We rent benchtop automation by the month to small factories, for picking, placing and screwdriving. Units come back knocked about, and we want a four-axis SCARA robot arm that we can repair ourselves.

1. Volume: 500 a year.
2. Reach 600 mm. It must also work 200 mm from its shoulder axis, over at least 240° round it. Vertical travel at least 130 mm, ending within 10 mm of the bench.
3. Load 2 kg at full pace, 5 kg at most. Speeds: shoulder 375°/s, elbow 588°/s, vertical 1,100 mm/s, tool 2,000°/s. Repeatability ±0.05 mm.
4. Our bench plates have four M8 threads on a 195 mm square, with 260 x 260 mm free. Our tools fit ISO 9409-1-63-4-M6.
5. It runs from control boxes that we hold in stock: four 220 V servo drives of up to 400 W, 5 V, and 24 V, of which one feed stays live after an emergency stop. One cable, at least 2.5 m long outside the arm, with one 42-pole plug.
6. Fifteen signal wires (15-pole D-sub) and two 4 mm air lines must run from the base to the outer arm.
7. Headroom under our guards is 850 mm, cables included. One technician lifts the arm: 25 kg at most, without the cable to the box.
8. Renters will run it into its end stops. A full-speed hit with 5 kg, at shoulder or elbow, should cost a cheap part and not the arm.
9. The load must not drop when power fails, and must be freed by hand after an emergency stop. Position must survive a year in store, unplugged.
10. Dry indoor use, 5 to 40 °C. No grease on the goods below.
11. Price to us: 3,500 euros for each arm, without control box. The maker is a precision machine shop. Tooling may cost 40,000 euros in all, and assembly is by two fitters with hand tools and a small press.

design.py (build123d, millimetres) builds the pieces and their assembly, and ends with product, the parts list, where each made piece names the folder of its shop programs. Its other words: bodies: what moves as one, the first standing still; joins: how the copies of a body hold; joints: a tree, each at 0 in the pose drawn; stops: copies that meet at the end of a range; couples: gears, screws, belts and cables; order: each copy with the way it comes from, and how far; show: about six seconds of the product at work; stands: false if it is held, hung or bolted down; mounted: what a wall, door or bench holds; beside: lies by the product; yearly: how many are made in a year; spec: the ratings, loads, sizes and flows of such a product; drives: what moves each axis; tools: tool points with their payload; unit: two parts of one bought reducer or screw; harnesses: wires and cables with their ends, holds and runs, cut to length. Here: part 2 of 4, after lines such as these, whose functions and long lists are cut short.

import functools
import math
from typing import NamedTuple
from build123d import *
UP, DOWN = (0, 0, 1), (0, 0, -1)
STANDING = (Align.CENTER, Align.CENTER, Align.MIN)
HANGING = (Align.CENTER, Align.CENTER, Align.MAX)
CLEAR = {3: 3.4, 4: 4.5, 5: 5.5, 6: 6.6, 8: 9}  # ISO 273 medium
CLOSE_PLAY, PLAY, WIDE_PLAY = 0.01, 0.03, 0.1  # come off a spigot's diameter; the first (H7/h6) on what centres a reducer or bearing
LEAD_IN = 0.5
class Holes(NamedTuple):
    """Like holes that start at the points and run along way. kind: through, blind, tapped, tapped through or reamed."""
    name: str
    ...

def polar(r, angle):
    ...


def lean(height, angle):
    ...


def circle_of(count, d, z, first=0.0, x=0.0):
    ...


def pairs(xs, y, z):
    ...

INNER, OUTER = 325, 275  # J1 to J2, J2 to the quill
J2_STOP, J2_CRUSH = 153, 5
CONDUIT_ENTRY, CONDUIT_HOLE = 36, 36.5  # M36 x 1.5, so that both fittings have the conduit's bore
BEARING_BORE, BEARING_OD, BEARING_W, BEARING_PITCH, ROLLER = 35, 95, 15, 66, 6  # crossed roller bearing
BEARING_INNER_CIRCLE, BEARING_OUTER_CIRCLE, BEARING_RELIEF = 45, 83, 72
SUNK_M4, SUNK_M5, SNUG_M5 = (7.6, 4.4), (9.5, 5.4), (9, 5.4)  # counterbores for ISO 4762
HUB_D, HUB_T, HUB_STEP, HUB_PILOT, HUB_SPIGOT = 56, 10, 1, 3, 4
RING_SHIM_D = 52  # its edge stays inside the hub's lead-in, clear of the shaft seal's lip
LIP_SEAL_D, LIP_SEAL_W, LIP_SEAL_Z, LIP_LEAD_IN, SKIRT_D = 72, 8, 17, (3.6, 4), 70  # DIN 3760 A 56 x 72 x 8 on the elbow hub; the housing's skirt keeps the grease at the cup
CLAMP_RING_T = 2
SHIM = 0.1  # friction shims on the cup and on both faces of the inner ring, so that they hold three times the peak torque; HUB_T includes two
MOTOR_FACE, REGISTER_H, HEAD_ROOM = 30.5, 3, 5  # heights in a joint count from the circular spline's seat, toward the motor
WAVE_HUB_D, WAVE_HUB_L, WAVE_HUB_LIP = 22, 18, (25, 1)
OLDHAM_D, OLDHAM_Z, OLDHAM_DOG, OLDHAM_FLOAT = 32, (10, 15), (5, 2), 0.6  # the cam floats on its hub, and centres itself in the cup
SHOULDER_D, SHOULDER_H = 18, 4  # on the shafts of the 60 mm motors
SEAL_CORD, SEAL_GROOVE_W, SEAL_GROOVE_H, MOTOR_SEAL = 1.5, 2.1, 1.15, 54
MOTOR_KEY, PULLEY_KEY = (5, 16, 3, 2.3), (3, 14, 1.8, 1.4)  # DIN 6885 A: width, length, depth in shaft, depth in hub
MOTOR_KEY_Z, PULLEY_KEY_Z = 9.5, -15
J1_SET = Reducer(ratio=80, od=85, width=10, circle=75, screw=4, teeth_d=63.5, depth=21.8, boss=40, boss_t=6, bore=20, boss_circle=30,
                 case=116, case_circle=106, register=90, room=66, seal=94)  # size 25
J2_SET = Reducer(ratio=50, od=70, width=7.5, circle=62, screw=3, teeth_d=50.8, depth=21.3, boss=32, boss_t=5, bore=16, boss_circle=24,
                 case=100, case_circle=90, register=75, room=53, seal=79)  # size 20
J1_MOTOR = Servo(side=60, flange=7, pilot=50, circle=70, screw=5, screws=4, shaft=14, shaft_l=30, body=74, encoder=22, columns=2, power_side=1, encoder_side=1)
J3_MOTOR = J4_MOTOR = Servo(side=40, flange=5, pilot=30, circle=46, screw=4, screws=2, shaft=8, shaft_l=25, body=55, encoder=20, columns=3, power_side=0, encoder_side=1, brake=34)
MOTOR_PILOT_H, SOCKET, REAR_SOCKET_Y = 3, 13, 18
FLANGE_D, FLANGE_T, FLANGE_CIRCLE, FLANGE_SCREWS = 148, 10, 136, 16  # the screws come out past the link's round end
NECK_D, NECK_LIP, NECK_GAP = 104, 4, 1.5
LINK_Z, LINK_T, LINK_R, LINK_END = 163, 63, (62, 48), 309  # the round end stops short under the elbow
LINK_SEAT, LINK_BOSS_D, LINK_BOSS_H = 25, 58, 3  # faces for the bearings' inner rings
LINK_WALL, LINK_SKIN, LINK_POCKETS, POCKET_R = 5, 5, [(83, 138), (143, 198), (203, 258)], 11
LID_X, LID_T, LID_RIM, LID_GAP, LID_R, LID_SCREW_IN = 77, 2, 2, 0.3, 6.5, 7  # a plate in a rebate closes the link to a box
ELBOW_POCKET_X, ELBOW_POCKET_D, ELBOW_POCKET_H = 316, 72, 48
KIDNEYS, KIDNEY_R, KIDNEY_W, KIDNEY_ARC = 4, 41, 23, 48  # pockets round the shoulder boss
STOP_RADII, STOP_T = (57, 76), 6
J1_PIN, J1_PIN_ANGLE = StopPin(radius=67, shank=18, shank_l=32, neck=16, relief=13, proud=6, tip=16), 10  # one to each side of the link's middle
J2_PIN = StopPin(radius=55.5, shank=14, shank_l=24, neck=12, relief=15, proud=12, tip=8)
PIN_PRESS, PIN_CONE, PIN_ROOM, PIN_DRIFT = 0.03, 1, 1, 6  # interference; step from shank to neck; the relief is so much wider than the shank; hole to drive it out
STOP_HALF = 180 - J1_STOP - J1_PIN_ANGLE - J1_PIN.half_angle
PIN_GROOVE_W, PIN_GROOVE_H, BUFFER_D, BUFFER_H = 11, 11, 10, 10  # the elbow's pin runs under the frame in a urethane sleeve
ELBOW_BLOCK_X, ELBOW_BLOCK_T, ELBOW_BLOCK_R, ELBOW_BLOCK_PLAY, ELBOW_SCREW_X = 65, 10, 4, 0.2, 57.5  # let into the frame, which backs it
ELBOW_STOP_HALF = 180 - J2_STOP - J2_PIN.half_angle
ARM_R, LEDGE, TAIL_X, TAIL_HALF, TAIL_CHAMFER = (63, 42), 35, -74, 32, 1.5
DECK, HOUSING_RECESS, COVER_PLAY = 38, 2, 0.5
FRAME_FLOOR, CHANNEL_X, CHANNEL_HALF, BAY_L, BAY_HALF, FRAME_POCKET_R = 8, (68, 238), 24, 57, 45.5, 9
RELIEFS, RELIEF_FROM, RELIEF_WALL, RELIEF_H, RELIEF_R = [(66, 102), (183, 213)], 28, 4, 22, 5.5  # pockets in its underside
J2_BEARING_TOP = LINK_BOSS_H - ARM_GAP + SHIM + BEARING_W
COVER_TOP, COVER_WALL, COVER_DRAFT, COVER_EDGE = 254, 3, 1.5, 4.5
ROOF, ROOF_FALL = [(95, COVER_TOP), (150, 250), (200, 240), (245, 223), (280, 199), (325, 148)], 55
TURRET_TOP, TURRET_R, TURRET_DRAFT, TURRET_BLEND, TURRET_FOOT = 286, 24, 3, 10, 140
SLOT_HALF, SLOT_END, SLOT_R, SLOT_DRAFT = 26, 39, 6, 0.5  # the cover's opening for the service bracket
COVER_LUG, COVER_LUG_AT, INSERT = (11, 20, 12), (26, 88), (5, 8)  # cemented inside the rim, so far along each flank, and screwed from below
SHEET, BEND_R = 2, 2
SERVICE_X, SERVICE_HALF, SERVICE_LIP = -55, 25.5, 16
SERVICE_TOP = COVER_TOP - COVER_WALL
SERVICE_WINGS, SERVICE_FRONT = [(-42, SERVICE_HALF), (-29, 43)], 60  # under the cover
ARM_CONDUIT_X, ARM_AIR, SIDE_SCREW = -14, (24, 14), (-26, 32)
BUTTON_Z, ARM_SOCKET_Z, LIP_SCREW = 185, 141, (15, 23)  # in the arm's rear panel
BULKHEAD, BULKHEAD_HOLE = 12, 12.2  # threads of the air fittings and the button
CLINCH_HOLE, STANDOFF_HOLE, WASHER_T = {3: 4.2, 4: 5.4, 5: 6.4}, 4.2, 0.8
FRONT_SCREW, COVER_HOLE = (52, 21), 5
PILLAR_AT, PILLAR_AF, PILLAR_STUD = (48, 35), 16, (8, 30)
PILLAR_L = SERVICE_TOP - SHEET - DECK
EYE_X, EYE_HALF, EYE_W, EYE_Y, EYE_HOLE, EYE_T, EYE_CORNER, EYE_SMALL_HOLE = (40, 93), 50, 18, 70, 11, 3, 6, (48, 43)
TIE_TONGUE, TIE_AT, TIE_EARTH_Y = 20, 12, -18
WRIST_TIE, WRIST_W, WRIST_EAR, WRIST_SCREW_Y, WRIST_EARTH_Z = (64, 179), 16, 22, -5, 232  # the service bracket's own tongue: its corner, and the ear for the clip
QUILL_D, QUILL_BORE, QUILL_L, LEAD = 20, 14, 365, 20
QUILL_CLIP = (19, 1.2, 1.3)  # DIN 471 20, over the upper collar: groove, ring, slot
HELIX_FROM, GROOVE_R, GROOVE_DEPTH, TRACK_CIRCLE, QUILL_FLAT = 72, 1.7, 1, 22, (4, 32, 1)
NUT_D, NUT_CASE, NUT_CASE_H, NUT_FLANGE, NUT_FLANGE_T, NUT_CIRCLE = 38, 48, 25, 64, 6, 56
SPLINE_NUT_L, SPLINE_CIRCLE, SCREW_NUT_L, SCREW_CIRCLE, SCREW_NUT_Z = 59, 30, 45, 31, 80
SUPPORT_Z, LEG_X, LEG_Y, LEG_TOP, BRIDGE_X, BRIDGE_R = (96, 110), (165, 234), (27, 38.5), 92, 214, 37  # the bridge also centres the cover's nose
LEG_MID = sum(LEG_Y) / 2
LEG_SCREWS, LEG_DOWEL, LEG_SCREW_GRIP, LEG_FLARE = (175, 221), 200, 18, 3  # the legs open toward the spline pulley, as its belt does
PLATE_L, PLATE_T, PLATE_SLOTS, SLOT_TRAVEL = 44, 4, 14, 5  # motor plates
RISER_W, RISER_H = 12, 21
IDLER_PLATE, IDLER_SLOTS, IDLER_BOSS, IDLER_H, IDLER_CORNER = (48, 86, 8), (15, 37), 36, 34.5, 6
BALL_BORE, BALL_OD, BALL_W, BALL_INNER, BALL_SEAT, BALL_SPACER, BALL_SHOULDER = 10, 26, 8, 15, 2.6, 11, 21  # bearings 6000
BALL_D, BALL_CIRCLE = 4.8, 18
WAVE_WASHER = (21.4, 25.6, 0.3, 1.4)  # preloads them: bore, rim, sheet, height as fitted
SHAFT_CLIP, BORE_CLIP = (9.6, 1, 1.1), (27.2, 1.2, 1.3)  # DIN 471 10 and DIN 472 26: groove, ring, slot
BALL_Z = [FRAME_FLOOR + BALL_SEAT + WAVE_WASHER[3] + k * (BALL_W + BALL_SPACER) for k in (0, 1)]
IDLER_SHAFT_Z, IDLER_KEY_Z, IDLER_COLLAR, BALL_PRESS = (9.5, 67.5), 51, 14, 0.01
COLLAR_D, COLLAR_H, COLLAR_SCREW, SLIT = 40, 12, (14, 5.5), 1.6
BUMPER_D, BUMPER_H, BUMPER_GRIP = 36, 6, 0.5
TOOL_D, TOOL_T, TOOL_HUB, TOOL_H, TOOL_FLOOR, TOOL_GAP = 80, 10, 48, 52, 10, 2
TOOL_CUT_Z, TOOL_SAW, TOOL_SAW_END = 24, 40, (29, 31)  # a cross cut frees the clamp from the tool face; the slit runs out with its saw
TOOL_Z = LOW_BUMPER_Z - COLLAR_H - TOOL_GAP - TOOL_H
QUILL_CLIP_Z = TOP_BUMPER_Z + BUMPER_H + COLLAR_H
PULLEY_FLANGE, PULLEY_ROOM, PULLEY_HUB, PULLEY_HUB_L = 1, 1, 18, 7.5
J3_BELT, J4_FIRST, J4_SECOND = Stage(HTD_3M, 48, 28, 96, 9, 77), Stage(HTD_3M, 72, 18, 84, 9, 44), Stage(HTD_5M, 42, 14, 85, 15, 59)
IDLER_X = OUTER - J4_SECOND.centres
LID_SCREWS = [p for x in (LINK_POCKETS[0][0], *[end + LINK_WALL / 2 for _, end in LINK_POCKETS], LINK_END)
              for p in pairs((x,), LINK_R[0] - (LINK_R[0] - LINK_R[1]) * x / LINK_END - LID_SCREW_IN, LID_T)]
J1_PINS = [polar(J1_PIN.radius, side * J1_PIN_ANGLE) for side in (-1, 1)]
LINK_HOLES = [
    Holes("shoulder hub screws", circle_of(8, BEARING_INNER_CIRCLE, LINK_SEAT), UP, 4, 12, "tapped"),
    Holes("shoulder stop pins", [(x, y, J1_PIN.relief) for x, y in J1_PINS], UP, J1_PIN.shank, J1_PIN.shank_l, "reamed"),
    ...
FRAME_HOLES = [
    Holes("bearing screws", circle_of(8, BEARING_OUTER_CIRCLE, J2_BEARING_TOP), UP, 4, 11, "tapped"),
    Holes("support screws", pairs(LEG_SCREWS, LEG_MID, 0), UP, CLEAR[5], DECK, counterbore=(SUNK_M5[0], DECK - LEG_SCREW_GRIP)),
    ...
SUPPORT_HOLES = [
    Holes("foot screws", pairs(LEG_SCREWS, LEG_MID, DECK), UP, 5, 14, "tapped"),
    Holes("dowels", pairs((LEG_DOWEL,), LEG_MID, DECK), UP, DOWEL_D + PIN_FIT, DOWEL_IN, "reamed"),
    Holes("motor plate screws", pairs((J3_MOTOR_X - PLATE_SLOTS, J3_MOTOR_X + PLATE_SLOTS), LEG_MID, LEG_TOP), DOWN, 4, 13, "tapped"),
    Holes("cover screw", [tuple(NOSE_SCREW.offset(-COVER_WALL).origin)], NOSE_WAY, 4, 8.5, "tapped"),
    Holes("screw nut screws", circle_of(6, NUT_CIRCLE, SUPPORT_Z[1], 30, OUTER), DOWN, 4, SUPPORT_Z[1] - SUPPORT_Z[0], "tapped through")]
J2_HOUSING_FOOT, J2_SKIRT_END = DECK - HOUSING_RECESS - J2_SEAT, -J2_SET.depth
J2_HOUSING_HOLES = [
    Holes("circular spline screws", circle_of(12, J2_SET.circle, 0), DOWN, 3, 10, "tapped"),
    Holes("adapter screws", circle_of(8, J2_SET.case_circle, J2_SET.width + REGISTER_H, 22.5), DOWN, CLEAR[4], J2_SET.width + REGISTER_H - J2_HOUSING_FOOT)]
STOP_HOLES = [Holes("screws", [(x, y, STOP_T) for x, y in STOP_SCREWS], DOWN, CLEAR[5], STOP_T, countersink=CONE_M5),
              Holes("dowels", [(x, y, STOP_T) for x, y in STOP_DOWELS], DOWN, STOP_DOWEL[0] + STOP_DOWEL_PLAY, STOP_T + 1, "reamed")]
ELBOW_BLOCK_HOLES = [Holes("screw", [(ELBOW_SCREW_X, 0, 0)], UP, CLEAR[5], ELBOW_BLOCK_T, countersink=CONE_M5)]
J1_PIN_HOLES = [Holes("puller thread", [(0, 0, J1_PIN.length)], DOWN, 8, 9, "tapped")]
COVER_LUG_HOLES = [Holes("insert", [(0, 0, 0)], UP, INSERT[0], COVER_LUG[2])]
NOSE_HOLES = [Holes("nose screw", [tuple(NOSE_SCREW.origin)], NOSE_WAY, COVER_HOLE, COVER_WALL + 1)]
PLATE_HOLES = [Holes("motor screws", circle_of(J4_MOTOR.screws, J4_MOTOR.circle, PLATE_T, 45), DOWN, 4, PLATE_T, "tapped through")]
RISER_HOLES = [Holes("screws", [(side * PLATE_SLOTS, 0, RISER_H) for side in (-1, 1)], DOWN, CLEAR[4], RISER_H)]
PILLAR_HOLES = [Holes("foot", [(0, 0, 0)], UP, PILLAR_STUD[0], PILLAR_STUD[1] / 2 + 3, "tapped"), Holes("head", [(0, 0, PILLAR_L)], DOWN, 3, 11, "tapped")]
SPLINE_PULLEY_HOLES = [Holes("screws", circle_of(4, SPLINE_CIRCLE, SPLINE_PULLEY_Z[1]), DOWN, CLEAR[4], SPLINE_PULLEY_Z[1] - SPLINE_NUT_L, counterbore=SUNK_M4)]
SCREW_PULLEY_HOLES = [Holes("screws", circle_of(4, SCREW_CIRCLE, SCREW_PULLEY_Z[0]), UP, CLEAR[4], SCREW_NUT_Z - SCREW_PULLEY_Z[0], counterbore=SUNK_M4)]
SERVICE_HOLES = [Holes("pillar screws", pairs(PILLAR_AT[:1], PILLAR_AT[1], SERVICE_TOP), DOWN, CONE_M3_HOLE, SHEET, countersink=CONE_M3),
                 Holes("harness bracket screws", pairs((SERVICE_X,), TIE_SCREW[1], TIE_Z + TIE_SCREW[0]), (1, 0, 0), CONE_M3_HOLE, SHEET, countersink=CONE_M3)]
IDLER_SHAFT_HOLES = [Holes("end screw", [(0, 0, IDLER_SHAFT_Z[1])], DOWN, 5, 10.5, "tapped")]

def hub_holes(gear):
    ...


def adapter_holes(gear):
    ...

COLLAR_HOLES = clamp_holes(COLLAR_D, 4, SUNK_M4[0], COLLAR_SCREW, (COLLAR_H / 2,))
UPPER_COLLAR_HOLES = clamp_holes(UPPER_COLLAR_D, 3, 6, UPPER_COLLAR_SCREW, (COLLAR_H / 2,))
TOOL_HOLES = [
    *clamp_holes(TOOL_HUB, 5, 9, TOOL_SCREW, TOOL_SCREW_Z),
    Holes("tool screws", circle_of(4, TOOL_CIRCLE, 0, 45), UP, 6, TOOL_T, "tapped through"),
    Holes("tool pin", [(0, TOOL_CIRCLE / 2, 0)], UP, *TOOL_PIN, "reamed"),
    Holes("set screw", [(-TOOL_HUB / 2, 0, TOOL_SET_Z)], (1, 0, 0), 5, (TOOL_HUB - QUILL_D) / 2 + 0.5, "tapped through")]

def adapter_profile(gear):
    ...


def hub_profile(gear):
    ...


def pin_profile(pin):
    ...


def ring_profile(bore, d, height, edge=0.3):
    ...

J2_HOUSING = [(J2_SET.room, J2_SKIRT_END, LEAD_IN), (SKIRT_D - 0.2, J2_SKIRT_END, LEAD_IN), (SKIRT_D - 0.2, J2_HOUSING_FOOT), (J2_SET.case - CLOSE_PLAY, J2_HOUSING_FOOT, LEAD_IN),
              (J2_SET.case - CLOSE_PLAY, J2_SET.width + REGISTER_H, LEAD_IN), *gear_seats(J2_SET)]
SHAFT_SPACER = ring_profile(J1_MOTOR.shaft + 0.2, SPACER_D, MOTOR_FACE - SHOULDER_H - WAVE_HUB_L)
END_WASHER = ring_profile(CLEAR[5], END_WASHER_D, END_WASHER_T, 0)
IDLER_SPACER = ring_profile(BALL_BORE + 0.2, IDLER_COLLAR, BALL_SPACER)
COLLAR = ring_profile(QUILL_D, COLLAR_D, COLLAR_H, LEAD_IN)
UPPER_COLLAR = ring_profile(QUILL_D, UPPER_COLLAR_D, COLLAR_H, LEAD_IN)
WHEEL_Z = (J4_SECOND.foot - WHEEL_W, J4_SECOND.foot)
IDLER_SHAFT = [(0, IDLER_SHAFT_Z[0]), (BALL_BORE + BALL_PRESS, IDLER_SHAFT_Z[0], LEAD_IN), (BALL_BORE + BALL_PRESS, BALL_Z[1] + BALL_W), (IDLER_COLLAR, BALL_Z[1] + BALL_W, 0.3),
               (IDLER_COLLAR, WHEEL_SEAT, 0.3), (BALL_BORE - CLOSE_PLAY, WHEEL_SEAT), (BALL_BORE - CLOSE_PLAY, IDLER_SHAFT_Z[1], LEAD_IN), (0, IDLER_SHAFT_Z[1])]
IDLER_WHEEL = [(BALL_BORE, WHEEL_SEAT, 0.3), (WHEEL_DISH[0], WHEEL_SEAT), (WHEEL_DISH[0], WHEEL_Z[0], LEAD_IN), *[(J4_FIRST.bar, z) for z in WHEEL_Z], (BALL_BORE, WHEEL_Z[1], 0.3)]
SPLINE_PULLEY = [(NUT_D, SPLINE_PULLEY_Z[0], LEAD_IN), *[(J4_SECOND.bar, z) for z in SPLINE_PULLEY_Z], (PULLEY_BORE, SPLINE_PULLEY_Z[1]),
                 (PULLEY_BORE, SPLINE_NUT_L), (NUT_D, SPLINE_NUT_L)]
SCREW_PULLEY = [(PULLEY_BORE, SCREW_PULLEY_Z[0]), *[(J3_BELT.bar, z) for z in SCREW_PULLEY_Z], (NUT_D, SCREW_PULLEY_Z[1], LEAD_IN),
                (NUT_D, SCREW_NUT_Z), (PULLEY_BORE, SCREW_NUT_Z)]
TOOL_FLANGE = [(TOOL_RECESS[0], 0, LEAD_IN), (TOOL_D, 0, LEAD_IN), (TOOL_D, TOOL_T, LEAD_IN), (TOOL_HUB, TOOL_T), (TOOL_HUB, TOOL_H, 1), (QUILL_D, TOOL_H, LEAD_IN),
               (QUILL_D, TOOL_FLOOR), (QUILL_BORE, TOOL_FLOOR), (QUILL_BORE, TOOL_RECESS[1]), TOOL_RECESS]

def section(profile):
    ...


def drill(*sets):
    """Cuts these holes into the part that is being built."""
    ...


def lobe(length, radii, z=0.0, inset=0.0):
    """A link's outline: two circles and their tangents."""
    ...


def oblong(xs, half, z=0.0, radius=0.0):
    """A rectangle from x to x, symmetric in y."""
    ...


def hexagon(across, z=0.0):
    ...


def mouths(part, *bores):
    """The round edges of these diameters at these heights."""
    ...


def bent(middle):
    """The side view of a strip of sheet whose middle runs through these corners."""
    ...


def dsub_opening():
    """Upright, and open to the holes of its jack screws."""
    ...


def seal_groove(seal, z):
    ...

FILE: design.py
def make_j2_housing():
    with BuildPart() as housing:
        revolve(section(J2_HOUSING), Axis.Z)
        extrude(seal_groove(J2_SET.seal, J2_SET.width + REGISTER_H), SEAL_GROOVE_H, DOWN, mode=Mode.SUBTRACT)
        extrude(seal_groove(J2_SET.seal, J2_HOUSING_FOOT), SEAL_GROOVE_H, UP, mode=Mode.SUBTRACT)
        drill(*J2_HOUSING_HOLES)
    return housing.part


def turned(profile, holes=()):
    with BuildPart() as piece:
        revolve(section(profile), Axis.Z)
        drill(*holes)
    return piece.part


def motor_adapter(gear):
    with BuildPart() as adapter:
        revolve(section(adapter_profile(gear)), Axis.Z)
        extrude(seal_groove(MOTOR_SEAL, MOTOR_FACE), SEAL_GROOVE_H, DOWN, mode=Mode.SUBTRACT)
        drill(*adapter_holes(gear))
    return adapter.part


def make_j1_adapter():
    return motor_adapter(J1_SET)


def make_j2_adapter():
    return motor_adapter(J2_SET)


def make_j1_hub():
    return turned(hub_profile(J1_SET), hub_holes(J1_SET))


def make_j2_hub():
    return turned(hub_profile(J2_SET), hub_holes(J2_SET))


def make_shaft_spacer():
    return turned(SHAFT_SPACER)


def make_end_washer():
    return turned(END_WASHER)


def flat_ring(bore, d, thickness, circle, screw, first):
    with BuildPart() as ring:
        with BuildSketch():
            Circle(d / 2)
            Circle(bore / 2, mode=Mode.SUBTRACT)
            with PolarLocations(circle / 2, 8, first):
                Circle(CLEAR[screw] / 2, mode=Mode.SUBTRACT)
        extrude(amount=thickness)
    return ring.part


def clamp_ring(gear):
    return flat_ring(gear.bore, gear.boss, CLAMP_RING_T, gear.boss_circle, gear.screw, 22.5)


def make_j1_clamp_ring():
    return clamp_ring(J1_SET)


def make_j2_clamp_ring():
    return clamp_ring(J2_SET)


def make_stop_block():
    with BuildPart() as block:
        with BuildSketch() as outline:
            Circle(STOP_RADII[1])
            Circle(STOP_RADII[0], mode=Mode.SUBTRACT)
            Polygon((0, 0), polar(FLANGE_D, 180 - STOP_HALF), polar(FLANGE_D, 180 + STOP_HALF), align=None, mode=Mode.INTERSECT)
            fillet(outline.vertices(), 2)
        extrude(amount=STOP_T)
        drill(*STOP_HOLES)
    return block.part


def make_shoulder_stop_pin():
    return turned(pin_profile(J1_PIN), J1_PIN_HOLES)


def make_stop_pin():
    return turned(pin_profile(J2_PIN))


def make_elbow_buffer():
    return turned(ring_profile(J2_PIN.tip - BUMPER_GRIP, BUFFER_D, BUFFER_H, 0))


def elbow_block_outline():
    with BuildSketch() as outline:
        Polygon((0, 0), *[p[:2] for p in pairs((ELBOW_BLOCK_X,), lean(ELBOW_BLOCK_X, ELBOW_STOP_HALF), 0)], align=None)
        fillet(outline.vertices().group_by(Axis.X)[-1], ELBOW_BLOCK_R)
        Circle(J2_PIN.radius - PIN_GROOVE_W / 2 + 2 * ELBOW_BLOCK_PLAY, mode=Mode.SUBTRACT)
    return outline.sketch


def make_elbow_stop_block():
    with BuildPart() as block:
        extrude(elbow_block_outline(), ELBOW_BLOCK_T, UP)
        drill(*ELBOW_BLOCK_HOLES)
    return block.part


def shoulder_relief():
    """The two pins fold toward each other."""
    with BuildSketch() as relief:
        with Locations((J1_PINS[1][0], 0)):
            SlotCenterToCenter(2 * J1_PINS[1][1], J1_PIN.shank + PIN_ROOM, rotation=90)
    return relief.sketch


def elbow_relief():
    with BuildSketch(Plane.XY.offset(LINK_T)) as relief:
        with Locations((INNER - J2_PIN.radius, 0)):
            SlotOverall(J2_PIN.neck + 2 * math.ceil(lean(J2_PIN.radius, J2_CRUSH)), J2_PIN.shank + PIN_ROOM, rotation=90)
    return relief.sketch


def lid_outline(gap=0.0):
    with BuildSketch() as outline:
        add(lobe(LINK_END, LINK_R, inset=LID_RIM + gap))
        add(oblong((LID_X + gap, 2 * LINK_END), LINK_R[0]), mode=Mode.INTERSECT)
        fillet(outline.vertices().group_by(Axis.X)[0], LID_R - gap)
    return outline.sketch


def make_link_lid():
    with BuildPart() as lid:
        with BuildSketch():
            add(lid_outline(LID_GAP))
            with Locations(*[p[:2] for p in LID_SCREWS]):
                Circle(CLEAR[4] / 2, mode=Mode.SUBTRACT)
        extrude(amount=LID_T)
    return lid.part


def link_pocket(xs):
    with BuildSketch() as pocket:
        add(lobe(LINK_END, LINK_R, inset=LINK_WALL))
        add(oblong(xs, LINK_R[0]), mode=Mode.INTERSECT)
        fillet(pocket.vertices(), POCKET_R)
    return pocket.sketch


def kidney_pockets():
    with BuildSketch() as pockets:
        with BuildLine(mode=Mode.PRIVATE):
            way = CenterArc((0, 0), KIDNEY_R, (360 / KIDNEYS - KIDNEY_ARC) / 2, KIDNEY_ARC)
        with PolarLocations(0, KIDNEYS):
            SlotArc(way, KIDNEY_W)
    return pockets.sketch


def make_inner_link():
    with BuildPart() as link:
        extrude(lobe(LINK_END, LINK_R), LINK_T, UP)
        Cylinder(NECK_D / 2 + NECK_GAP, LINK_SEAT + NECK_GAP, align=STANDING, mode=Mode.SUBTRACT)  # covers the shoulder bearing
        with Locations((0, 0, LINK_SEAT)):
            Cylinder(LINK_BOSS_D / 2, NECK_GAP, align=STANDING)
            Cylinder(BEARING_BORE / 2, HUB_SPIGOT + 1, align=STANDING, mode=Mode.SUBTRACT)
        with Locations((INNER, 0, LINK_T + LINK_BOSS_H)):
            Cylinder(LINK_BOSS_D / 2, LINK_BOSS_H, align=HANGING)
            Cylinder(BEARING_BORE / 2, HUB_SPIGOT + 1, align=HANGING, mode=Mode.SUBTRACT)
        for pocket in (*map(link_pocket, LINK_POCKETS), kidney_pockets()):
            extrude(pocket, LINK_T - LINK_SKIN, UP, mode=Mode.SUBTRACT)
        with Locations((ELBOW_POCKET_X, 0, 0)):
            Cylinder(ELBOW_POCKET_D / 2, ELBOW_POCKET_H, align=STANDING, mode=Mode.SUBTRACT)
        extrude(lid_outline(), LID_T, UP, mode=Mode.SUBTRACT)
        extrude(shoulder_relief(), J1_PIN.relief, UP, mode=Mode.SUBTRACT)
        extrude(elbow_relief(), J2_PIN.relief, DOWN, mode=Mode.SUBTRACT)
        chamfer(mouths(link.part, (BEARING_BORE, LINK_SEAT), (BEARING_BORE, LINK_T + LINK_BOSS_H)), LEAD_IN)
        drill(*LINK_HOLES)
    return link.part


# ================================================================ outer arm
def frame_outline():
    with BuildSketch() as outline:
        add(lobe(OUTER, ARM_R))
        add(oblong((TAIL_X, 0), TAIL_HALF))
        fillet(outline.vertices().group_by(Axis.X)[1], FRAME_POCKET_R)
        fillet(outline.vertices().group_by(Axis.X)[0], 2)
    return outline.sketch


def frame_pockets():
    """A channel under the belts, and a bay across it for the idler."""
    return [oblong(CHANNEL_X, CHANNEL_HALF, DECK, FRAME_POCKET_R), oblong((IDLER_X - BAY_L / 2, IDLER_X + BAY_L / 2), BAY_HALF, DECK, FRAME_POCKET_R)]


def frame_reliefs():
    with BuildSketch() as pockets:
        add([oblong(xs, ARM_R[0]) for xs in RELIEFS])
        add(lobe(OUTER, ARM_R, inset=RELIEF_WALL), mode=Mode.INTERSECT)
        add(oblong((0, OUTER), RELIEF_FROM), mode=Mode.SUBTRACT)
        fillet(pockets.vertices(), RELIEF_R)
    return pockets.sketch


def cover_spigot():
    with BuildSketch() as outline:
        add(lobe(OUTER, ARM_R, inset=COVER_WALL + COVER_PLAY))
        add(oblong((TAIL_X, SERVICE_X + SHEET + COVER_PLAY), ARM_R[0]), mode=Mode.SUBTRACT)
    return outline.sketch


def stop_groove():
    with BuildSketch() as groove:
        Circle(J2_PIN.radius + PIN_GROOVE_W / 2)
        Circle(J2_PIN.radius - PIN_GROOVE_W / 2, mode=Mode.SUBTRACT)
    return groove.sketch


def elbow_block_seat():
    with BuildSketch() as seat:
        add(elbow_block_outline())
        offset(amount=ELBOW_BLOCK_PLAY)
    return seat.sketch


def make_arm_frame():
    with BuildPart() as frame:
        extrude(frame_outline(), LEDGE, UP)
        with BuildSketch(Plane.XZ):  # clears the service bracket's bend
            Polygon((TAIL_X, LEDGE - TAIL_CHAMFER), (TAIL_X + TAIL_CHAMFER, LEDGE), (TAIL_X, LEDGE), align=None)
        extrude(amount=TAIL_HALF, both=True, mode=Mode.SUBTRACT)
        extrude(cover_spigot(), DECK, UP)
        Cylinder(BEARING_OD / 2, J2_BEARING_TOP, align=STANDING, mode=Mode.SUBTRACT)
        Cylinder(LIP_SEAL_D / 2, LIP_SEAL_Z + LIP_SEAL_W, align=STANDING, mode=Mode.SUBTRACT)
        Hole(SKIRT_D / 2)
        with Locations((0, 0, DECK)):
            Hole(J2_SET.case / 2, HOUSING_RECESS)
        with Locations((OUTER, 0, DECK)):
            Hole(NUT_CASE / 2)
        for pocket in (stop_groove(), elbow_block_seat()):
            extrude(pocket, PIN_GROOVE_H, UP, mode=Mode.SUBTRACT)
        extrude(frame_reliefs(), RELIEF_H, UP, mode=Mode.SUBTRACT)
        for pocket in frame_pockets():
            extrude(pocket, DECK - FRAME_FLOOR, DOWN, mode=Mode.SUBTRACT)
        chamfer(mouths(frame.part, (BEARING_OD, 0), (LIP_SEAL_D, J2_BEARING_TOP), (J2_SET.case, DECK), (NUT_CASE, DECK)), LEAD_IN)
        drill(*FRAME_HOLES)
    return frame.part


def roof_side(wall):
    """The cover from the side, so far inside its skin."""
    roof = Edge.make_spline([Vector(p) for p in ROOF], [Vector(1, 0), Vector(polar(1, -ROOF_FALL))])
    points = [roof @ (k / 5) + Vector((roof % (k / 5)).Y, -(roof % (k / 5)).X) * wall for k in range(6)]
    with BuildSketch(Plane.XZ) as side:
        with BuildLine():
            Spline(*points, tangents=[roof % 0, roof % 1])
            Polyline(points[-1], (points[-1].X, 0), (TAIL_X, 0), (TAIL_X, COVER_TOP - wall), points[0])
        make_face()
    return side.sketch


@functools.cache
def cover_body(wall=0.0):
    """The cover's outer body or, with a wall, the room in it, which runs out at the rim and the turret's mouth."""
    low, high = LEDGE - wall, TURRET_TOP + wall
    with BuildPart() as body:
        loft([lobe(OUTER, ARM_R, z, wall + lean(z - LEDGE, COVER_DRAFT)) for z in (low, TURRET_TOP)], ruled=True)
        extrude(roof_side(wall), ARM_R[0] + 1, both=True, mode=Mode.INTERSECT)
        fillet([e for e in body.edges() if e.bounding_box().min.Z > TURRET_FOOT and e.bounding_box().size.X > 1], COVER_EDGE - wall)
        with Locations((OUTER, 0, TURRET_FOOT)):
            Cone(*(TURRET_R - wall + lean(TURRET_TOP - z, TURRET_DRAFT) for z in (TURRET_FOOT, high)), high - TURRET_FOOT, align=STANDING, rotation=(0, 0, 180))
        fillet(body.edges(Select.NEW), TURRET_BLEND + wall)
    return body.part


def cover_slot():
    with BuildPart() as slot:
        loft([oblong((2 * TAIL_X, SLOT_END + lean(COVER_TOP - z, SLOT_DRAFT)), SLOT_HALF + lean(COVER_TOP - z, SLOT_DRAFT), z, SLOT_R) for z in (0, TURRET_TOP)], ruled=True)
    return slot.part


COVER_SCREWS = pairs(FRONT_SCREW[:1], FRONT_SCREW[1], COVER_TOP) + pairs(SIDE_SCREW[:1], SIDE_SCREW[1], COVER_TOP)


def make_cover():
    with BuildPart() as cover:
        add(cover_body())
        add(cover_body(COVER_WALL), mode=Mode.SUBTRACT)
        add(cover_slot(), mode=Mode.SUBTRACT)
        with Locations(*COVER_SCREWS):
            Hole(COVER_HOLE / 2, 2 * COVER_WALL)
        drill(*NOSE_HOLES)
    return cover.part


def make_cover_lug():
    """Its +x face has the cover's draft."""
    deep, long, high = COVER_LUG
    with BuildPart() as lug:
        with BuildSketch(Plane.XZ):
            Polygon((-deep / 2, 0), (deep / 2 + lean(high / 2, COVER_DRAFT), 0), (deep / 2 - lean(high / 2, COVER_DRAFT), high), (-deep / 2, high), align=None)
        extrude(amount=long / 2, both=True)
        drill(*COVER_LUG_HOLES)
    return lug.part


SERVICE_PATH = [(WRIST_TIE[0] + TIE_TONGUE, WRIST_TIE[1]), WRIST_TIE, (WRIST_TIE[0], SERVICE_TOP - SHEET / 2), (SERVICE_X + SHEET / 2, SERVICE_TOP - SHEET / 2),
                (SERVICE_X + SHEET / 2, LEDGE + SHEET / 2), (TAIL_X - SHEET / 2, LEDGE + SHEET / 2), (TAIL_X - SHEET / 2, SERVICE_LIP)]


def service_outline(rear=TAIL_X - 2 * SHEET, corner=WRIST_TIE[0]):
    """The service bracket from above, with the holes of its top."""
    half = [(rear, SERVICE_HALF), *SERVICE_WINGS, (SERVICE_FRONT, SERVICE_WINGS[-1][1])]
    with BuildSketch() as outline:
        Polygon(*[(x, -y) for x, y in half], *half[::-1], align=None)
        fillet(outline.vertices().group_by(Axis.X)[-1], SLOT_R)
        add(oblong((SERVICE_FRONT, corner + TIE_TONGUE), WRIST_W / 2))
        with Locations((corner + TIE_AT, -WRIST_EAR / 2)):
            Rectangle(2 * (TIE_TONGUE - TIE_AT), WRIST_EAR)
        fillet([v for v in outline.vertices() if v.X > corner + TIE_AT or (v.X > corner and v.Y < -WRIST_W)], SHEET)
        for points, d in (([(ARM_CONDUIT_X, 0)], CONDUIT_HOLE), (pairs(ARM_AIR[:1], ARM_AIR[1], 0), BULKHEAD_HOLE), ([p[:2] for p in COVER_SCREWS], CLINCH_HOLE[4]),
                          ([(corner + TIE_AT, WRIST_SCREW_Y)], CLINCH_HOLE[5])):
            with Locations(*points):
                Circle(d / 2, mode=Mode.SUBTRACT)
    return outline.sketch


def make_service_bracket():
    with BuildPart() as bracket:
        extrude(bent(SERVICE_PATH), ARM_R[0], both=True)
        extrude(service_outline(), COVER_TOP, UP, mode=Mode.INTERSECT)
        with BuildSketch(Plane.YZ):
            with Locations((0, BUTTON_Z)):
                Circle(BULKHEAD_HOLE / 2)
            with Locations((0, ARM_SOCKET_Z)):
                add(dsub_opening())
            with Locations((-LIP_SCREW[0], LIP_SCREW[1]), LIP_SCREW):
                Circle(CLEAR[4] / 2)
        extrude(amount=TAIL_X - SHEET, mode=Mode.SUBTRACT)
        with BuildSketch(Plane.YZ.offset(WRIST_TIE[0])):
            with Locations((0, WRIST_EARTH_Z)):
                Circle(CLINCH_HOLE[4] / 2)
        extrude(amount=SHEET, both=True, mode=Mode.SUBTRACT)
        drill(*SERVICE_HOLES)
    return bracket.part


def make_eye_plate():
    with BuildPart() as plate:
        with BuildSketch() as outline:
            add(oblong(EYE_X, EYE_HALF))
            fillet(outline.vertices().group_by(Axis.X)[0], SHEET)
            with Locations((EYE_X[1] - EYE_W / 2, 0)):
                RectangleRounded(EYE_W, 2 * EYE_Y + EYE_W, EYE_CORNER)
            with Locations(*pairs((EYE_X[1] - EYE_W / 2,), EYE_Y, 0)):
                Circle(EYE_HOLE / 2, mode=Mode.SUBTRACT)
            for (x, y), screw in ((FRONT_SCREW, 4), (EYE_SMALL_HOLE, 3)):
                with Locations(*pairs((x,), y, 0)):
                    Circle(CLEAR[screw] / 2, mode=Mode.SUBTRACT)
        extrude(amount=EYE_T)
    return plate.part


def make_pillar():
    with BuildPart() as pillar:
        extrude(hexagon(PILLAR_AF), PILLAR_L)
        drill(*PILLAR_HOLES)
    return pillar.part


# ================================================================ J3 and J4
def bridge_outline():
    """The nut support from above: as wide as its legs, then narrowing to a ring round the screw nut."""
    dx, y = OUTER - LEG_X[1], LEG_Y[1]
    x1, y1 = polar(BRIDGE_R, 180 - math.degrees(math.atan2(y, dx) + math.acos(BRIDGE_R / math.hypot(dx, y))))
    with BuildSketch(Plane.XY.offset(DECK)) as outline:
        with BuildLine():
            Polyline((OUTER + x1, y1), (LEG_X[1], y), (LEG_X[0], y), (LEG_X[0], -y), (LEG_X[1], -y), (OUTER + x1, -y1))
            ThreePointArc((OUTER + x1, -y1), (OUTER + BRIDGE_R, 0), (OUTER + x1, y1))
        make_face()
    return outline.sketch


def make_nut_support():
    with BuildPart() as support:
        extrude(bridge_outline(), SUPPORT_Z[1] - DECK, UP)
        extrude(oblong((LEG_X[1], OUTER + NUT_FLANGE), NUT_FLANGE), SUPPORT_Z[0], UP, mode=Mode.SUBTRACT)  # room for the nut pulleys
        extrude(oblong(LEG_X, LEG_Y[0]), SUPPORT_Z[0], UP, mode=Mode.SUBTRACT)  # the belts run between the legs
        with BuildSketch():
            Polygon((BRIDGE_X, -LEG_Y[0]), (LEG_X[1], -LEG_Y[0] - LEG_FLARE), (LEG_X[1], LEG_Y[0] + LEG_FLARE), (BRIDGE_X, LEG_Y[0]), align=None)
        extrude(amount=SUPPORT_Z[0], mode=Mode.SUBTRACT)
        extrude(oblong((LEG_X[0], BRIDGE_X), LEG_Y[1], LEG_TOP), SUPPORT_Z[1] - LEG_TOP, UP, mode=Mode.SUBTRACT)  # seat of the motor plate
        with Locations((OUTER, 0, SUPPORT_Z[1])):
            Hole(NUT_CASE / 2)
        chamfer(mouths(support.part, (NUT_CASE, SUPPORT_Z[0])), LEAD_IN)
        drill(*SUPPORT_HOLES)
    return support.part

def make_motor_plate():
    with BuildPart() as plate:
        with BuildSketch():
            RectangleRounded(PLATE_L, 2 * LEG_Y[1], 2)
            Circle(J4_MOTOR.pilot / 2, mode=Mode.SUBTRACT)
            with GridLocations(2 * PLATE_SLOTS, 2 * LEG_MID, 2, 2):
                SlotCenterToCenter(SLOT_TRAVEL, CLEAR[4], mode=Mode.SUBTRACT)
        extrude(amount=PLATE_T)
        drill(*PLATE_HOLES)
    return plate.part


def make_motor_riser():
    with BuildPart() as riser:
        Box(PLATE_L, RISER_W, RISER_H, align=STANDING)
        drill(*RISER_HOLES)
    return riser.part


def idler_slots():
    with BuildSketch() as slots:
        with GridLocations(2 * IDLER_SLOTS[0], 2 * IDLER_SLOTS[1], 2, 2):
            SlotCenterToCenter(SLOT_TRAVEL, CLEAR[4])
    return slots.sketch


BORE_CLIP_Z = BALL_Z[1] + BALL_W - FRAME_FLOOR


def make_idler_bracket():
    with BuildPart() as bracket:
        with BuildSketch():
            RectangleRounded(*IDLER_PLATE[:2], IDLER_CORNER)
            add(idler_slots(), mode=Mode.SUBTRACT)
        extrude(amount=IDLER_PLATE[2])
        Cylinder(IDLER_BOSS / 2, IDLER_H, align=STANDING)
        with Locations((0, 0, IDLER_H)):
            CounterBoreHole(BALL_SHOULDER / 2, BALL_OD / 2, IDLER_H - BALL_SEAT)
        with Locations((0, 0, BORE_CLIP_Z)):
            Cylinder(BORE_CLIP[0] / 2, BORE_CLIP[2], align=STANDING, mode=Mode.SUBTRACT)
        chamfer(mouths(bracket.part, (BALL_OD, IDLER_H)), LEAD_IN)
    return bracket.part


def make_idler_spacer():
    return turned(IDLER_SPACER)


def key_seat(key, shaft, z):
    """The floor of a keyway on the shaft's +x side."""
    with BuildSketch(Plane.YZ.offset(shaft / 2 - key[2])) as seat:
        with Locations((0, z)):
            SlotOverall(key[1], key[0], rotation=90)
    return seat.sketch


def keyway(key, bore):
    """In a hub, on its +x side."""
    return oblong((0, bore / 2 + key[3]), key[0] / 2)


def clip_groove(clip, z):
    with BuildSketch(Plane.XY.offset(z)) as groove:
        Circle(clip[0])
        Circle(clip[0] / 2, mode=Mode.SUBTRACT)
    return groove.sketch


def make_idler_shaft():
    with BuildPart() as shaft:
        revolve(section(IDLER_SHAFT), Axis.Z)
        extrude(clip_groove(SHAFT_CLIP, BALL_Z[0]), SHAFT_CLIP[2], DOWN, mode=Mode.SUBTRACT)
        extrude(key_seat(PULLEY_KEY, BALL_BORE, IDLER_KEY_Z), BALL_BORE, (1, 0, 0), mode=Mode.SUBTRACT)
        drill(*IDLER_SHAFT_HOLES)
    return shaft.part


def pulley_arcs(form, teeth):
    """A pulley's outline as arcs through three points: tip, groove, tip and land of each tooth, with a groove on +x."""
    r, (round_r, depth) = form.outside(teeth) / 2, form.groove
    groove, reach = Vector(r - depth + round_r, 0), round_r + form.tip
    angle = math.degrees(math.acos((groove.X ** 2 + (r - form.tip) ** 2 - reach ** 2) / (2 * groove.X * (r - form.tip))))
    tip, land = Vector(polar(r - form.tip, angle)), Vector(polar(r, angle))
    flank = groove + (tip - groove) * round_r / reach
    after = [flank, tip + (flank + land - 2 * tip).normalized() * form.tip, land]
    before = [Vector(p.X, -p.Y) for p in reversed(after)]
    tooth = [before, [before[-1], Vector(r - depth, 0), flank], after, [land, Vector(polar(r, 180 / teeth)), Vector(polar(r, 360 / teeth - angle))]]
    return [[p.rotate(Axis.Z, 360 * k / teeth) for p in arc] for k in range(teeth) for arc in tooth]


def pulley_outline(form, teeth):
    with BuildSketch() as outline:
        add(Face(Wire([Edge.make_three_point_arc(*arc) for arc in pulley_arcs(form, teeth)])))
    return outline.sketch


def large_pulley(stage, profile, holes=()):
    """Turned from toothed pulley bar."""
    with BuildPart() as pulley:
        revolve(section(profile), Axis.Z)
        drill(*holes)
        extrude(pulley_outline(stage.form, stage.large), SUPPORT_Z[0], UP, mode=Mode.INTERSECT)
    return pulley.part


def make_idler_wheel():
    with BuildPart() as wheel:
        add(large_pulley(J4_FIRST, IDLER_WHEEL))
        extrude(keyway(PULLEY_KEY, BALL_BORE), WHEEL_Z[1], UP, mode=Mode.SUBTRACT)
    return wheel.part


def make_spline_pulley():
    return large_pulley(J4_SECOND, SPLINE_PULLEY, SPLINE_PULLEY_HOLES)


def make_screw_pulley():
    return large_pulley(J3_BELT, SCREW_PULLEY, SCREW_PULLEY_HOLES)


def slit_clamp(profile, holes):
    with BuildPart() as clamp:
        revolve(section(profile), Axis.Z)
        extrude(oblong((0, COLLAR_D), SLIT / 2), COLLAR_H, UP, mode=Mode.SUBTRACT)
        drill(*holes)
    return clamp.part


def make_stop_collar():
    return slit_clamp(COLLAR, COLLAR_HOLES)


def make_upper_collar():
    return slit_clamp(UPPER_COLLAR, UPPER_COLLAR_HOLES)


def make_tool_flange():
    with BuildPart() as flange:
        revolve(section(TOOL_FLANGE), Axis.Z)
        extrude(oblong((0, TOOL_HUB), TOOL_HUB, TOOL_CUT_Z), SLIT, UP, mode=Mode.SUBTRACT)
        with BuildSketch(Plane.XZ):
            SlotCenterPoint((TOOL_SAW_END[0], TOOL_H), TOOL_SAW_END, TOOL_SAW)
        extrude(amount=SLIT / 2, both=True, mode=Mode.SUBTRACT)
        drill(*TOOL_HOLES)
    return flange.part


def make_bumper():
    return turned(ring_profile(QUILL_D - BUMPER_GRIP, BUMPER_D, BUMPER_H, 0))


# ================================================================ bought units, to their catalogue sizes
def make_bearing_outer_ring():
    """Hangs from the housing's face at z = 0."""
    d, v, mid = BEARING_PITCH + 0.5, ROLLER * 0.707, -BEARING_W / 2
    profile = [(d, -BEARING_W), (BEARING_OD, -BEARING_W, 0.75), (BEARING_OD, 0, 0.75), (d, 0), (d, mid + v), (d + 2 * v, mid), (d, mid - v)]
    return turned(profile, [Holes("screws", circle_of(8, BEARING_OUTER_CIRCLE, -BEARING_W), UP, CLEAR[4], BEARING_W, counterbore=SUNK_M4)])


def make_bearing_inner_ring():
    d, v, mid = BEARING_PITCH - 0.5, ROLLER * 0.707, -BEARING_W / 2  # the row of rollers is one ridge
    profile = [(BEARING_BORE, -BEARING_W, 0.75), (d, -BEARING_W), (d, mid - v), (BEARING_PITCH, mid - v), (BEARING_PITCH + 2 * v, mid), (BEARING_PITCH, mid + v),
               (d, mid + v), (d, 0), (BEARING_BORE, 0, 0.75)]
    return turned(profile, [Holes("screws", circle_of(8, BEARING_INNER_CIRCLE, 0), DOWN, CLEAR[4], BEARING_W)])


def make_circular_spline(gear):
    bore = 1.002 * gear.teeth_d  # the fine teeth are smooth faces
    profile = [(bore, 0), (gear.od, 0, 0.7), (gear.od, gear.width, 0.7), (bore, gear.width)]
    return turned(profile, [Holes("screws", circle_of(12, gear.circle, 0), UP, CLEAR[gear.screw], gear.width)])


def make_flexspline(gear):
    d, t, low = 0.993 * gear.teeth_d, 0.012 * gear.teeth_d, -gear.depth
    profile = [(gear.bore, low, LEAD_IN), (gear.boss, low), (gear.boss, low + t / 2), (d - 8 * t, low + t / 2), (d - t, low + 4 * t), (d - t, -t), (d, 0), (d, gear.width),
               (d - 3 * t, gear.width), (d - 3 * t, low + 4.5 * t), (d - 9 * t, low + 1.5 * t), (gear.boss, low + 1.5 * t), (gear.boss, low + gear.boss_t), (gear.bore, low + gear.boss_t)]
    return turned(profile, [Holes("screws", circle_of(8, gear.boss_circle, low, 22.5), UP, CLEAR[gear.screw], gear.boss_t)])


def make_wave_generator(gear):
    ball, track = 0.07 * gear.teeth_d, 0.41 * gear.teeth_d
    with BuildPart() as cam:
        Cylinder(0.475 * gear.teeth_d, gear.width - 0.3, align=STANDING)
        with BuildSketch(Plane.XY.offset(gear.width)):  # gap between the races of the thin bearing
            Circle(track + 0.4 * ball)
            Circle(track - 0.4 * ball, mode=Mode.SUBTRACT)
        extrude(amount=-gear.width / 2, mode=Mode.SUBTRACT)
        with Locations(*circle_of(23, 2 * track, gear.width / 2)):
            Sphere(ball / 2)
        Cylinder(OLDHAM_D / 2, OLDHAM_Z[0], align=STANDING)
        extrude(oldham_dogs(OLDHAM_Z[0], 90), OLDHAM_DOG[1], UP)
        Hole((WAVE_HUB_D + OLDHAM_FLOAT) / 2)
        Cylinder((WAVE_HUB_LIP[0] + OLDHAM_FLOAT) / 2, WAVE_HUB_LIP[1] + WIDE_PLAY, align=STANDING, mode=Mode.SUBTRACT)
    return cam.part


def oldham_dogs(z, turn, play=0.0):
    with BuildSketch(Plane.XY.offset(z)) as dogs:
        Circle(OLDHAM_D / 2 + play)
        Rectangle(2 * OLDHAM_D, OLDHAM_DOG[0] + play, rotation=turn, mode=Mode.INTERSECT)
    return dogs.sketch


def make_oldham_ring():
    with BuildPart() as ring:
        with Locations((0, 0, OLDHAM_Z[0])):
            Cylinder(OLDHAM_D / 2, OLDHAM_Z[1] - OLDHAM_Z[0], align=STANDING)
        Hole((WAVE_HUB_D + OLDHAM_FLOAT) / 2)
        for z, turn, way in zip(OLDHAM_Z, (90, 0), (UP, DOWN)):
            extrude(oldham_dogs(z, turn, PLAY), OLDHAM_DOG[1] + WIDE_PLAY, way, mode=Mode.SUBTRACT)
    return ring.part


def make_oldham_hub():
    lip, lip_h = WAVE_HUB_LIP  # its circlip is one piece with it
    with BuildPart() as hub:
        revolve(section([(0, 0), (lip, 0), (lip, lip_h), (WAVE_HUB_D, lip_h), (WAVE_HUB_D, OLDHAM_Z[1]), (OLDHAM_D, OLDHAM_Z[1]), (OLDHAM_D, WAVE_HUB_L), (0, WAVE_HUB_L)]), Axis.Z)
        extrude(oldham_dogs(OLDHAM_Z[1], 0), OLDHAM_DOG[1], DOWN)
        Hole(J1_MOTOR.shaft / 2)
        extrude(keyway(MOTOR_KEY, J1_MOTOR.shaft), WAVE_HUB_L, UP, mode=Mode.SUBTRACT)
    return hub.part


def make_cup_shim(gear):
    return flat_ring(gear.bore + 0.4, gear.boss, SHIM, gear.boss_circle, gear.screw, 22.5)


def make_ring_shim():
    return flat_ring(BEARING_BORE + 0.1, RING_SHIM_D, SHIM, BEARING_INNER_CIRCLE, 4, 0)


def make_lip_seal():
    """Open toward the grease, above it; the garter spring is one piece with the lip."""
    d, w = HUB_D, LIP_SEAL_W
    return turned([(d + 3.5, 0), (LIP_SEAL_D + 0.2, 0, LEAD_IN), (LIP_SEAL_D + 0.2, w, LEAD_IN), (LIP_SEAL_D - 4, w), (LIP_SEAL_D - 4, 2.2), (d + 5, 2.2), (d + 6.5, 5.3),
                   (d + 5, w - 0.4), (d + 3.5, w - 0.4), (d - 0.3, 5.8), (d + 3.3, 2.2)])


def motor_outline(motor, z):
    with BuildSketch(Plane.XY.offset(z)) as outline:
        Rectangle(motor.side, motor.side)
        with PolarLocations(motor.circle / 2 + motor.screw, 4, 45):  # flutes for the key
            SlotCenterToCenter(2 * motor.screw, 2 * motor.screw, mode=Mode.SUBTRACT)
    return outline.sketch


def socket_place(motor, which):
    """The mouth of a motor's power, brake or encoder socket; z is the way out, x the row of pins."""
    if which == "brake":
        return Location((0, 0.5 - motor.side / 2 - SOCKET / 2, motor.body + motor.brake - SOCKET))
    side, z = (motor.power_side, motor.body - SOCKET) if which == "power" else (motor.encoder_side, motor.body + motor.brake + motor.encoder / 2)
    if side:
        return Plane((side * (motor.side / 2 + SOCKET - 3), 0, z), x_dir=(0, 1, 0), z_dir=(side, 0, 0)).location
    if which == "encoder":
        return Location((0, REAR_SOCKET_Y, motor.body + motor.encoder + SOCKET / 2))
    return Location((motor.side / 2 + SOCKET / 2 - 0.5, 0, z), (0, 0, 90))


def socket(motor, which):
    """Adds that socket to the part that is being built: Mini-Fit for power, Micro-Fit 2x1 for the brake and 2x3 for the encoder."""
    hollow = {"power": (4.2 * motor.columns + 1.6, 10, 9.5), "brake": (7.3, 4.3, 6.5), "encoder": (10.3, 7.3, 6.5)}[which]
    with Locations(socket_place(motor, which)):
        Box(hollow[0] + 2.6, SOCKET, SOCKET + 3, align=HANGING)
        Box(*hollow, align=HANGING, mode=Mode.SUBTRACT)


def rotor_profile(motor, gap=0.0):
    """Journals and magnet drum, as they lie in the stator."""
    journal, drum = max(motor.shaft, SHOULDER_D * (motor.side > 40)) + gap / 10, motor.side / 2 + gap
    front, back = motor.flange + 6 - gap / 5, motor.body - 12 + gap / 5
    return [(journal, -SHOULDER_H), (journal, front), (drum, front), (drum, back), (journal, back), (journal, motor.body - 2 + gap), (0, motor.body - 2 + gap)]


def make_motor(motor):
    with BuildPart() as case:
        with BuildSketch():
            RectangleRounded(motor.side, motor.side, motor.screw - 1)
            with PolarLocations(motor.circle / 2, motor.screws, 45):
                Circle(CLEAR[motor.screw] / 2, mode=Mode.SUBTRACT)
        extrude(amount=motor.flange)
        extrude(motor_outline(motor, motor.flange), motor.body - motor.flange)
        revolve(section([(0, -MOTOR_PILOT_H), (motor.pilot - CLOSE_PLAY, -MOTOR_PILOT_H, LEAD_IN), (motor.pilot - CLOSE_PLAY, 0), (0, 0)]), Axis.Z)
        revolve(section([(0, -SHOULDER_H), *rotor_profile(motor, 1)]), Axis.Z, mode=Mode.SUBTRACT)
        socket(motor, "power")
    return case.part


def shaft_end_hole(motor):
    return [Holes("end screw", [(0, 0, -motor.shaft_l)], UP, *((5, 11) if motor.side > 40 else (3, 8.5)), "tapped")]


def make_rotor(motor):
    with BuildPart() as rotor:
        shoulder = [(motor.shaft, -SHOULDER_H)] * (motor.side > 40)
        key, z = (MOTOR_KEY, MOTOR_KEY_Z - MOTOR_FACE) if shoulder else (PULLEY_KEY, PULLEY_KEY_Z)
        revolve(section([(0, -motor.shaft_l), (motor.shaft, -motor.shaft_l, LEAD_IN), *shoulder, *rotor_profile(motor)]), Axis.Z)
        extrude(key_seat(key, motor.shaft, z), motor.shaft, (1, 0, 0), mode=Mode.SUBTRACT)
        drill(*shaft_end_hole(motor))
    return rotor.part


def make_brake(motor):
    with BuildPart() as brake:
        extrude(motor_outline(motor, motor.body), motor.brake)
        socket(motor, "brake")
    return brake.part


def make_encoder(motor):
    with BuildPart() as cap:
        with Locations((0, 0, motor.body + motor.brake)):
            Cylinder(motor.side / 2 - 2, motor.encoder, align=STANDING)
        fillet(cap.edges().sort_by(Axis.Z)[-1], 2)
        socket(motor, "encoder")
    return cap.part


def make_quill():
    r = QUILL_D / 2 + GROOVE_R - GROOVE_DEPTH
    with BuildPart() as turn:
        with BuildLine():
            helix = Helix(LEAD, LEAD, r)
        with BuildSketch(Plane.XZ):
            with Locations((r, 0)):
                Circle(GROOVE_R)
        sweep(path=helix, is_frenet=True)
    with BuildPart() as quill:
        revolve(section(ring_profile(QUILL_BORE, QUILL_D, QUILL_L, 0.6)), Axis.Z)
        for z in range(HELIX_FROM, QUILL_L, LEAD):
            with Locations(Location((0, 0, z), (0, 0, 10))):
                add(turn.part, mode=Mode.SUBTRACT)
        with Locations(*circle_of(4, TRACK_CIRCLE, 0, 45)):  # spline tracks
            Cylinder(GROOVE_R, QUILL_L, align=STANDING, mode=Mode.SUBTRACT)
        extrude(oblong((-QUILL_D, QUILL_FLAT[2] - QUILL_D / 2), QUILL_D, QUILL_FLAT[0]), QUILL_FLAT[1] - QUILL_FLAT[0], UP, mode=Mode.SUBTRACT)
        extrude(clip_groove(QUILL_CLIP, QUILL_CLIP_Z - TOOL_Z - TOOL_FLOOR), QUILL_CLIP[2], UP, mode=Mode.SUBTRACT)
    return quill.part


NUT_BALL_ROWS = (NUT_FLANGE_T - 6, NUT_FLANGE_T - NUT_CASE_H + 6)


def ball_rows(d, heights):
    # two rows of balls, each drawn as one ridge
    return [p for z in sorted(heights) for p in ((d, z - 2), (d + 4, z), (d, z + 2))]


def make_nut_bearing():
    """The flanged outer ring of either nut; its flange seats on z = 0."""
    low = NUT_FLANGE_T - NUT_CASE_H
    profile = [(NUT_D + 0.2, low), (NUT_CASE - CLOSE_PLAY, low, LEAD_IN), (NUT_CASE - CLOSE_PLAY, 0), (NUT_FLANGE, 0), (NUT_FLANGE, NUT_FLANGE_T, 0.3), (NUT_D + 0.2, NUT_FLANGE_T),
               *ball_rows(NUT_D + 0.2, NUT_BALL_ROWS)[::-1]]
    return turned(profile, [Holes("screws", circle_of(6, NUT_CIRCLE, 0, 30), UP, CLEAR[4], NUT_FLANGE_T)])


SPLINE_NUT_HOLES = [Holes("pulley screws", circle_of(4, SPLINE_CIRCLE, SPLINE_NUT_L), DOWN, 4, 8, "tapped")]
SCREW_NUT_HOLES = [Holes("pulley screws", circle_of(4, SCREW_CIRCLE, SCREW_NUT_Z), UP, 4, 8, "tapped")]


def quill_nut(low, length, rows, holes):
    d = NUT_D - PLAY
    return turned([(QUILL_D + 0.1, low), (d, low, 0.6), *ball_rows(d, rows), (d, low + length, 0.6), (QUILL_D + 0.1, low + length)], holes)


def make_spline_nut():
    with BuildPart() as nut:
        add(quill_nut(0, SPLINE_NUT_L, [DECK + z for z in NUT_BALL_ROWS], SPLINE_NUT_HOLES))
        with Locations(*circle_of(4, TRACK_CIRCLE, SPLINE_NUT_L / 2, 45)):  # each row of balls in the quill's tracks is one ridge
            Cylinder(GROOVE_R - 0.05, SPLINE_NUT_L - 14)
    return nut.part


def make_screw_nut():
    return quill_nut(SCREW_NUT_Z, SCREW_NUT_L, [SUPPORT_Z[0] - z for z in NUT_BALL_ROWS], SCREW_NUT_HOLES)  # without the balls in the helix


def pinion_holes(stage):
    return [Holes("set screw", [(0, PULLEY_HUB / 2, stage.height + PULLEY_HUB_L / 2)], (0, -1, 0), 4, (PULLEY_HUB - J4_MOTOR.shaft) / 2 + 1, "tapped through")]


def make_pinion(stage, bore=J4_MOTOR.shaft, hub=True):
    """A flanged stock pulley with a keyway, its hub upward."""
    with BuildPart() as pulley:
        extrude(pulley_outline(stage.form, stage.small), stage.height, UP)
        with Locations((0, 0, 0), (0, 0, stage.height - PULLEY_FLANGE)):
            Cylinder(stage.form.outside(stage.small) / 2 + 2, PULLEY_FLANGE, align=STANDING)
        if hub:
            with Locations((0, 0, stage.height)):
                Cylinder(PULLEY_HUB / 2, PULLEY_HUB_L, align=STANDING)
            drill(*pinion_holes(stage))
        Hole(bore / 2)
        extrude(keyway(PULLEY_KEY, bore), stage.height + PULLEY_HUB_L, UP, mode=Mode.SUBTRACT)
    return pulley.part


def make_belt(stage, turn):
    """Round the large pulley at the origin and the small one on +x."""
    form, c, a = stage.form, stage.centres, stage.slant
    r1, r2, (tooth_r, tooth_h) = form.radius(stage.large), form.radius(stage.small), form.tooth
    run, wrap = c * math.cos(a), r2 * (math.pi - 2 * a)

    def point(s, h):
        s %= stage.teeth * form.pitch
        if s < run:
            return Vector((r1 + h) * math.sin(a) + s * math.cos(a), (r1 + h) * math.cos(a) - s * math.sin(a))
        if s < run + wrap:
            return Vector(c + (r2 + h) * math.sin(a + (s - run) / r2), (r2 + h) * math.cos(a + (s - run) / r2))
        s -= run + wrap
        if s < run:
            return Vector(c + (r2 + h) * math.sin(a) - s * math.cos(a), -(r2 + h) * math.cos(a) - s * math.sin(a))
        return Vector((r1 + h) * math.sin(a - (s - run) / r1), -(r1 + h) * math.cos(a - (s - run) / r1))

    def tooth(s):
        root, inward = point(s, -form.land), point(s, 0) - point(s, 1)
        half = [(tooth_r, 0), (tooth_r, tooth_h - tooth_r)]
        return [root + Vector(-inward.Y, inward.X) * u + inward * h for u, h in (*[(-u, h) for u, h in half], (0, tooth_h), *half[::-1])]
    teeth = [tooth(stage.first_tooth(turn) + k * form.pitch) for k in range(stage.teeth)]
    inside = Wire([edge for k, t in enumerate(teeth)
                   for edge in (Edge.make_line(teeth[k - 1][-1], t[0]), Edge.make_line(*t[:2]), Edge.make_three_point_arc(*t[1:4]), Edge.make_line(*t[3:]))])
    ends = [point(s, form.back) for s in (0, run, run + wrap, 2 * run + wrap)]
    with BuildPart() as belt:
        with BuildLine() as back:
            Line(ends[0], ends[1])
            ThreePointArc(ends[1], (c + r2 + form.back, 0), ends[2])
            Line(ends[2], ends[3])
            ThreePointArc(ends[3], (-r1 - form.back, 0), ends[0])
        extrude(Face(back.wire(), [inside]), stage.width, UP)
    return belt.part


def make_ball_bearing_inner():
    with BuildPart() as ring:
        add(turned([(BALL_BORE, 0, 0.3), (BALL_INNER, 0), (BALL_INNER, BALL_W), (BALL_BORE, BALL_W, 0.3)]))
        with Locations((0, 0, BALL_W / 2)):
            Torus(BALL_CIRCLE / 2, BALL_D / 2 + PLAY, mode=Mode.SUBTRACT)
    return ring.part


def make_ball_bearing_outer():  # balls and seals are one piece with it
    with BuildPart() as ring:
        add(turned([(BALL_INNER + 0.2, 0), (BALL_OD, 0, 0.3), (BALL_OD, BALL_W, 0.3), (BALL_INNER + 0.2, BALL_W)]))
        with Locations((0, 0, BALL_W / 2)):
            Torus(BALL_CIRCLE / 2, BALL_D / 2)
    return ring.part


def make_wave_washer():
    bore, d, sheet, height = WAVE_WASHER
    rims = [Edge.make_spline([(*polar(size / 2, a), (height - sheet) * math.cos(math.radians(1.5 * a)) ** 2) for a in range(0, 360, 10)], periodic=True) for size in (bore, d)]
    with BuildPart() as washer:
        extrude(Face.make_surface_from_curves(*rims), sheet, UP)
    return washer.part


def make_shaft_circlip(clip, band, eye):
    r = clip[0] / 2
    with BuildPart() as ring:
        with BuildSketch():
            Circle(r + band)
            with Locations(*pairs((r + eye - 0.3,), eye + 1.2, 0)):
                Circle(eye)
                Circle(eye / 2, mode=Mode.SUBTRACT)
            Circle(r, mode=Mode.SUBTRACT)
            add(oblong((0, 2 * r), 1.3), mode=Mode.SUBTRACT)
        extrude(amount=clip[1])
    return ring.part


def make_bore_circlip():
    with BuildPart() as ring:
        with BuildSketch():
            Circle(BORE_CLIP[0] / 2)
            Circle(BORE_CLIP[0] / 2 - 2.5, mode=Mode.SUBTRACT)
            with Locations((-4.7, -10), (4.7, -10)):
                Circle(2.1)
                Circle(1, mode=Mode.SUBTRACT)
            Rectangle(5.4, BALL_OD, align=(Align.CENTER, Align.MAX), mode=Mode.SUBTRACT)
        extrude(amount=BORE_CLIP[1])
    return ring.part


def make_key(key, shaft, z):
    with BuildPart() as piece:
        extrude(key_seat(key, shaft, z), key[0], (1, 0, 0))
    return piece.part


def make_o_ring(seal):
    with BuildPart() as ring:
        Torus((seal + SEAL_CORD) / 2, SEAL_CORD / 2)
    return ring.part


FITTING_D, FITTING_H, FITTING_COLLAR, FITTING_THREAD, GLAND_H, GLAND_THREAD, LOCKNUT_H = 43, 38, (48, 15), 18, 35, 9, 6
FITTING_GRIP, FITTING_MOUTH = 28, 40.5  # flared above the grip, so that the conduit bends over no edge
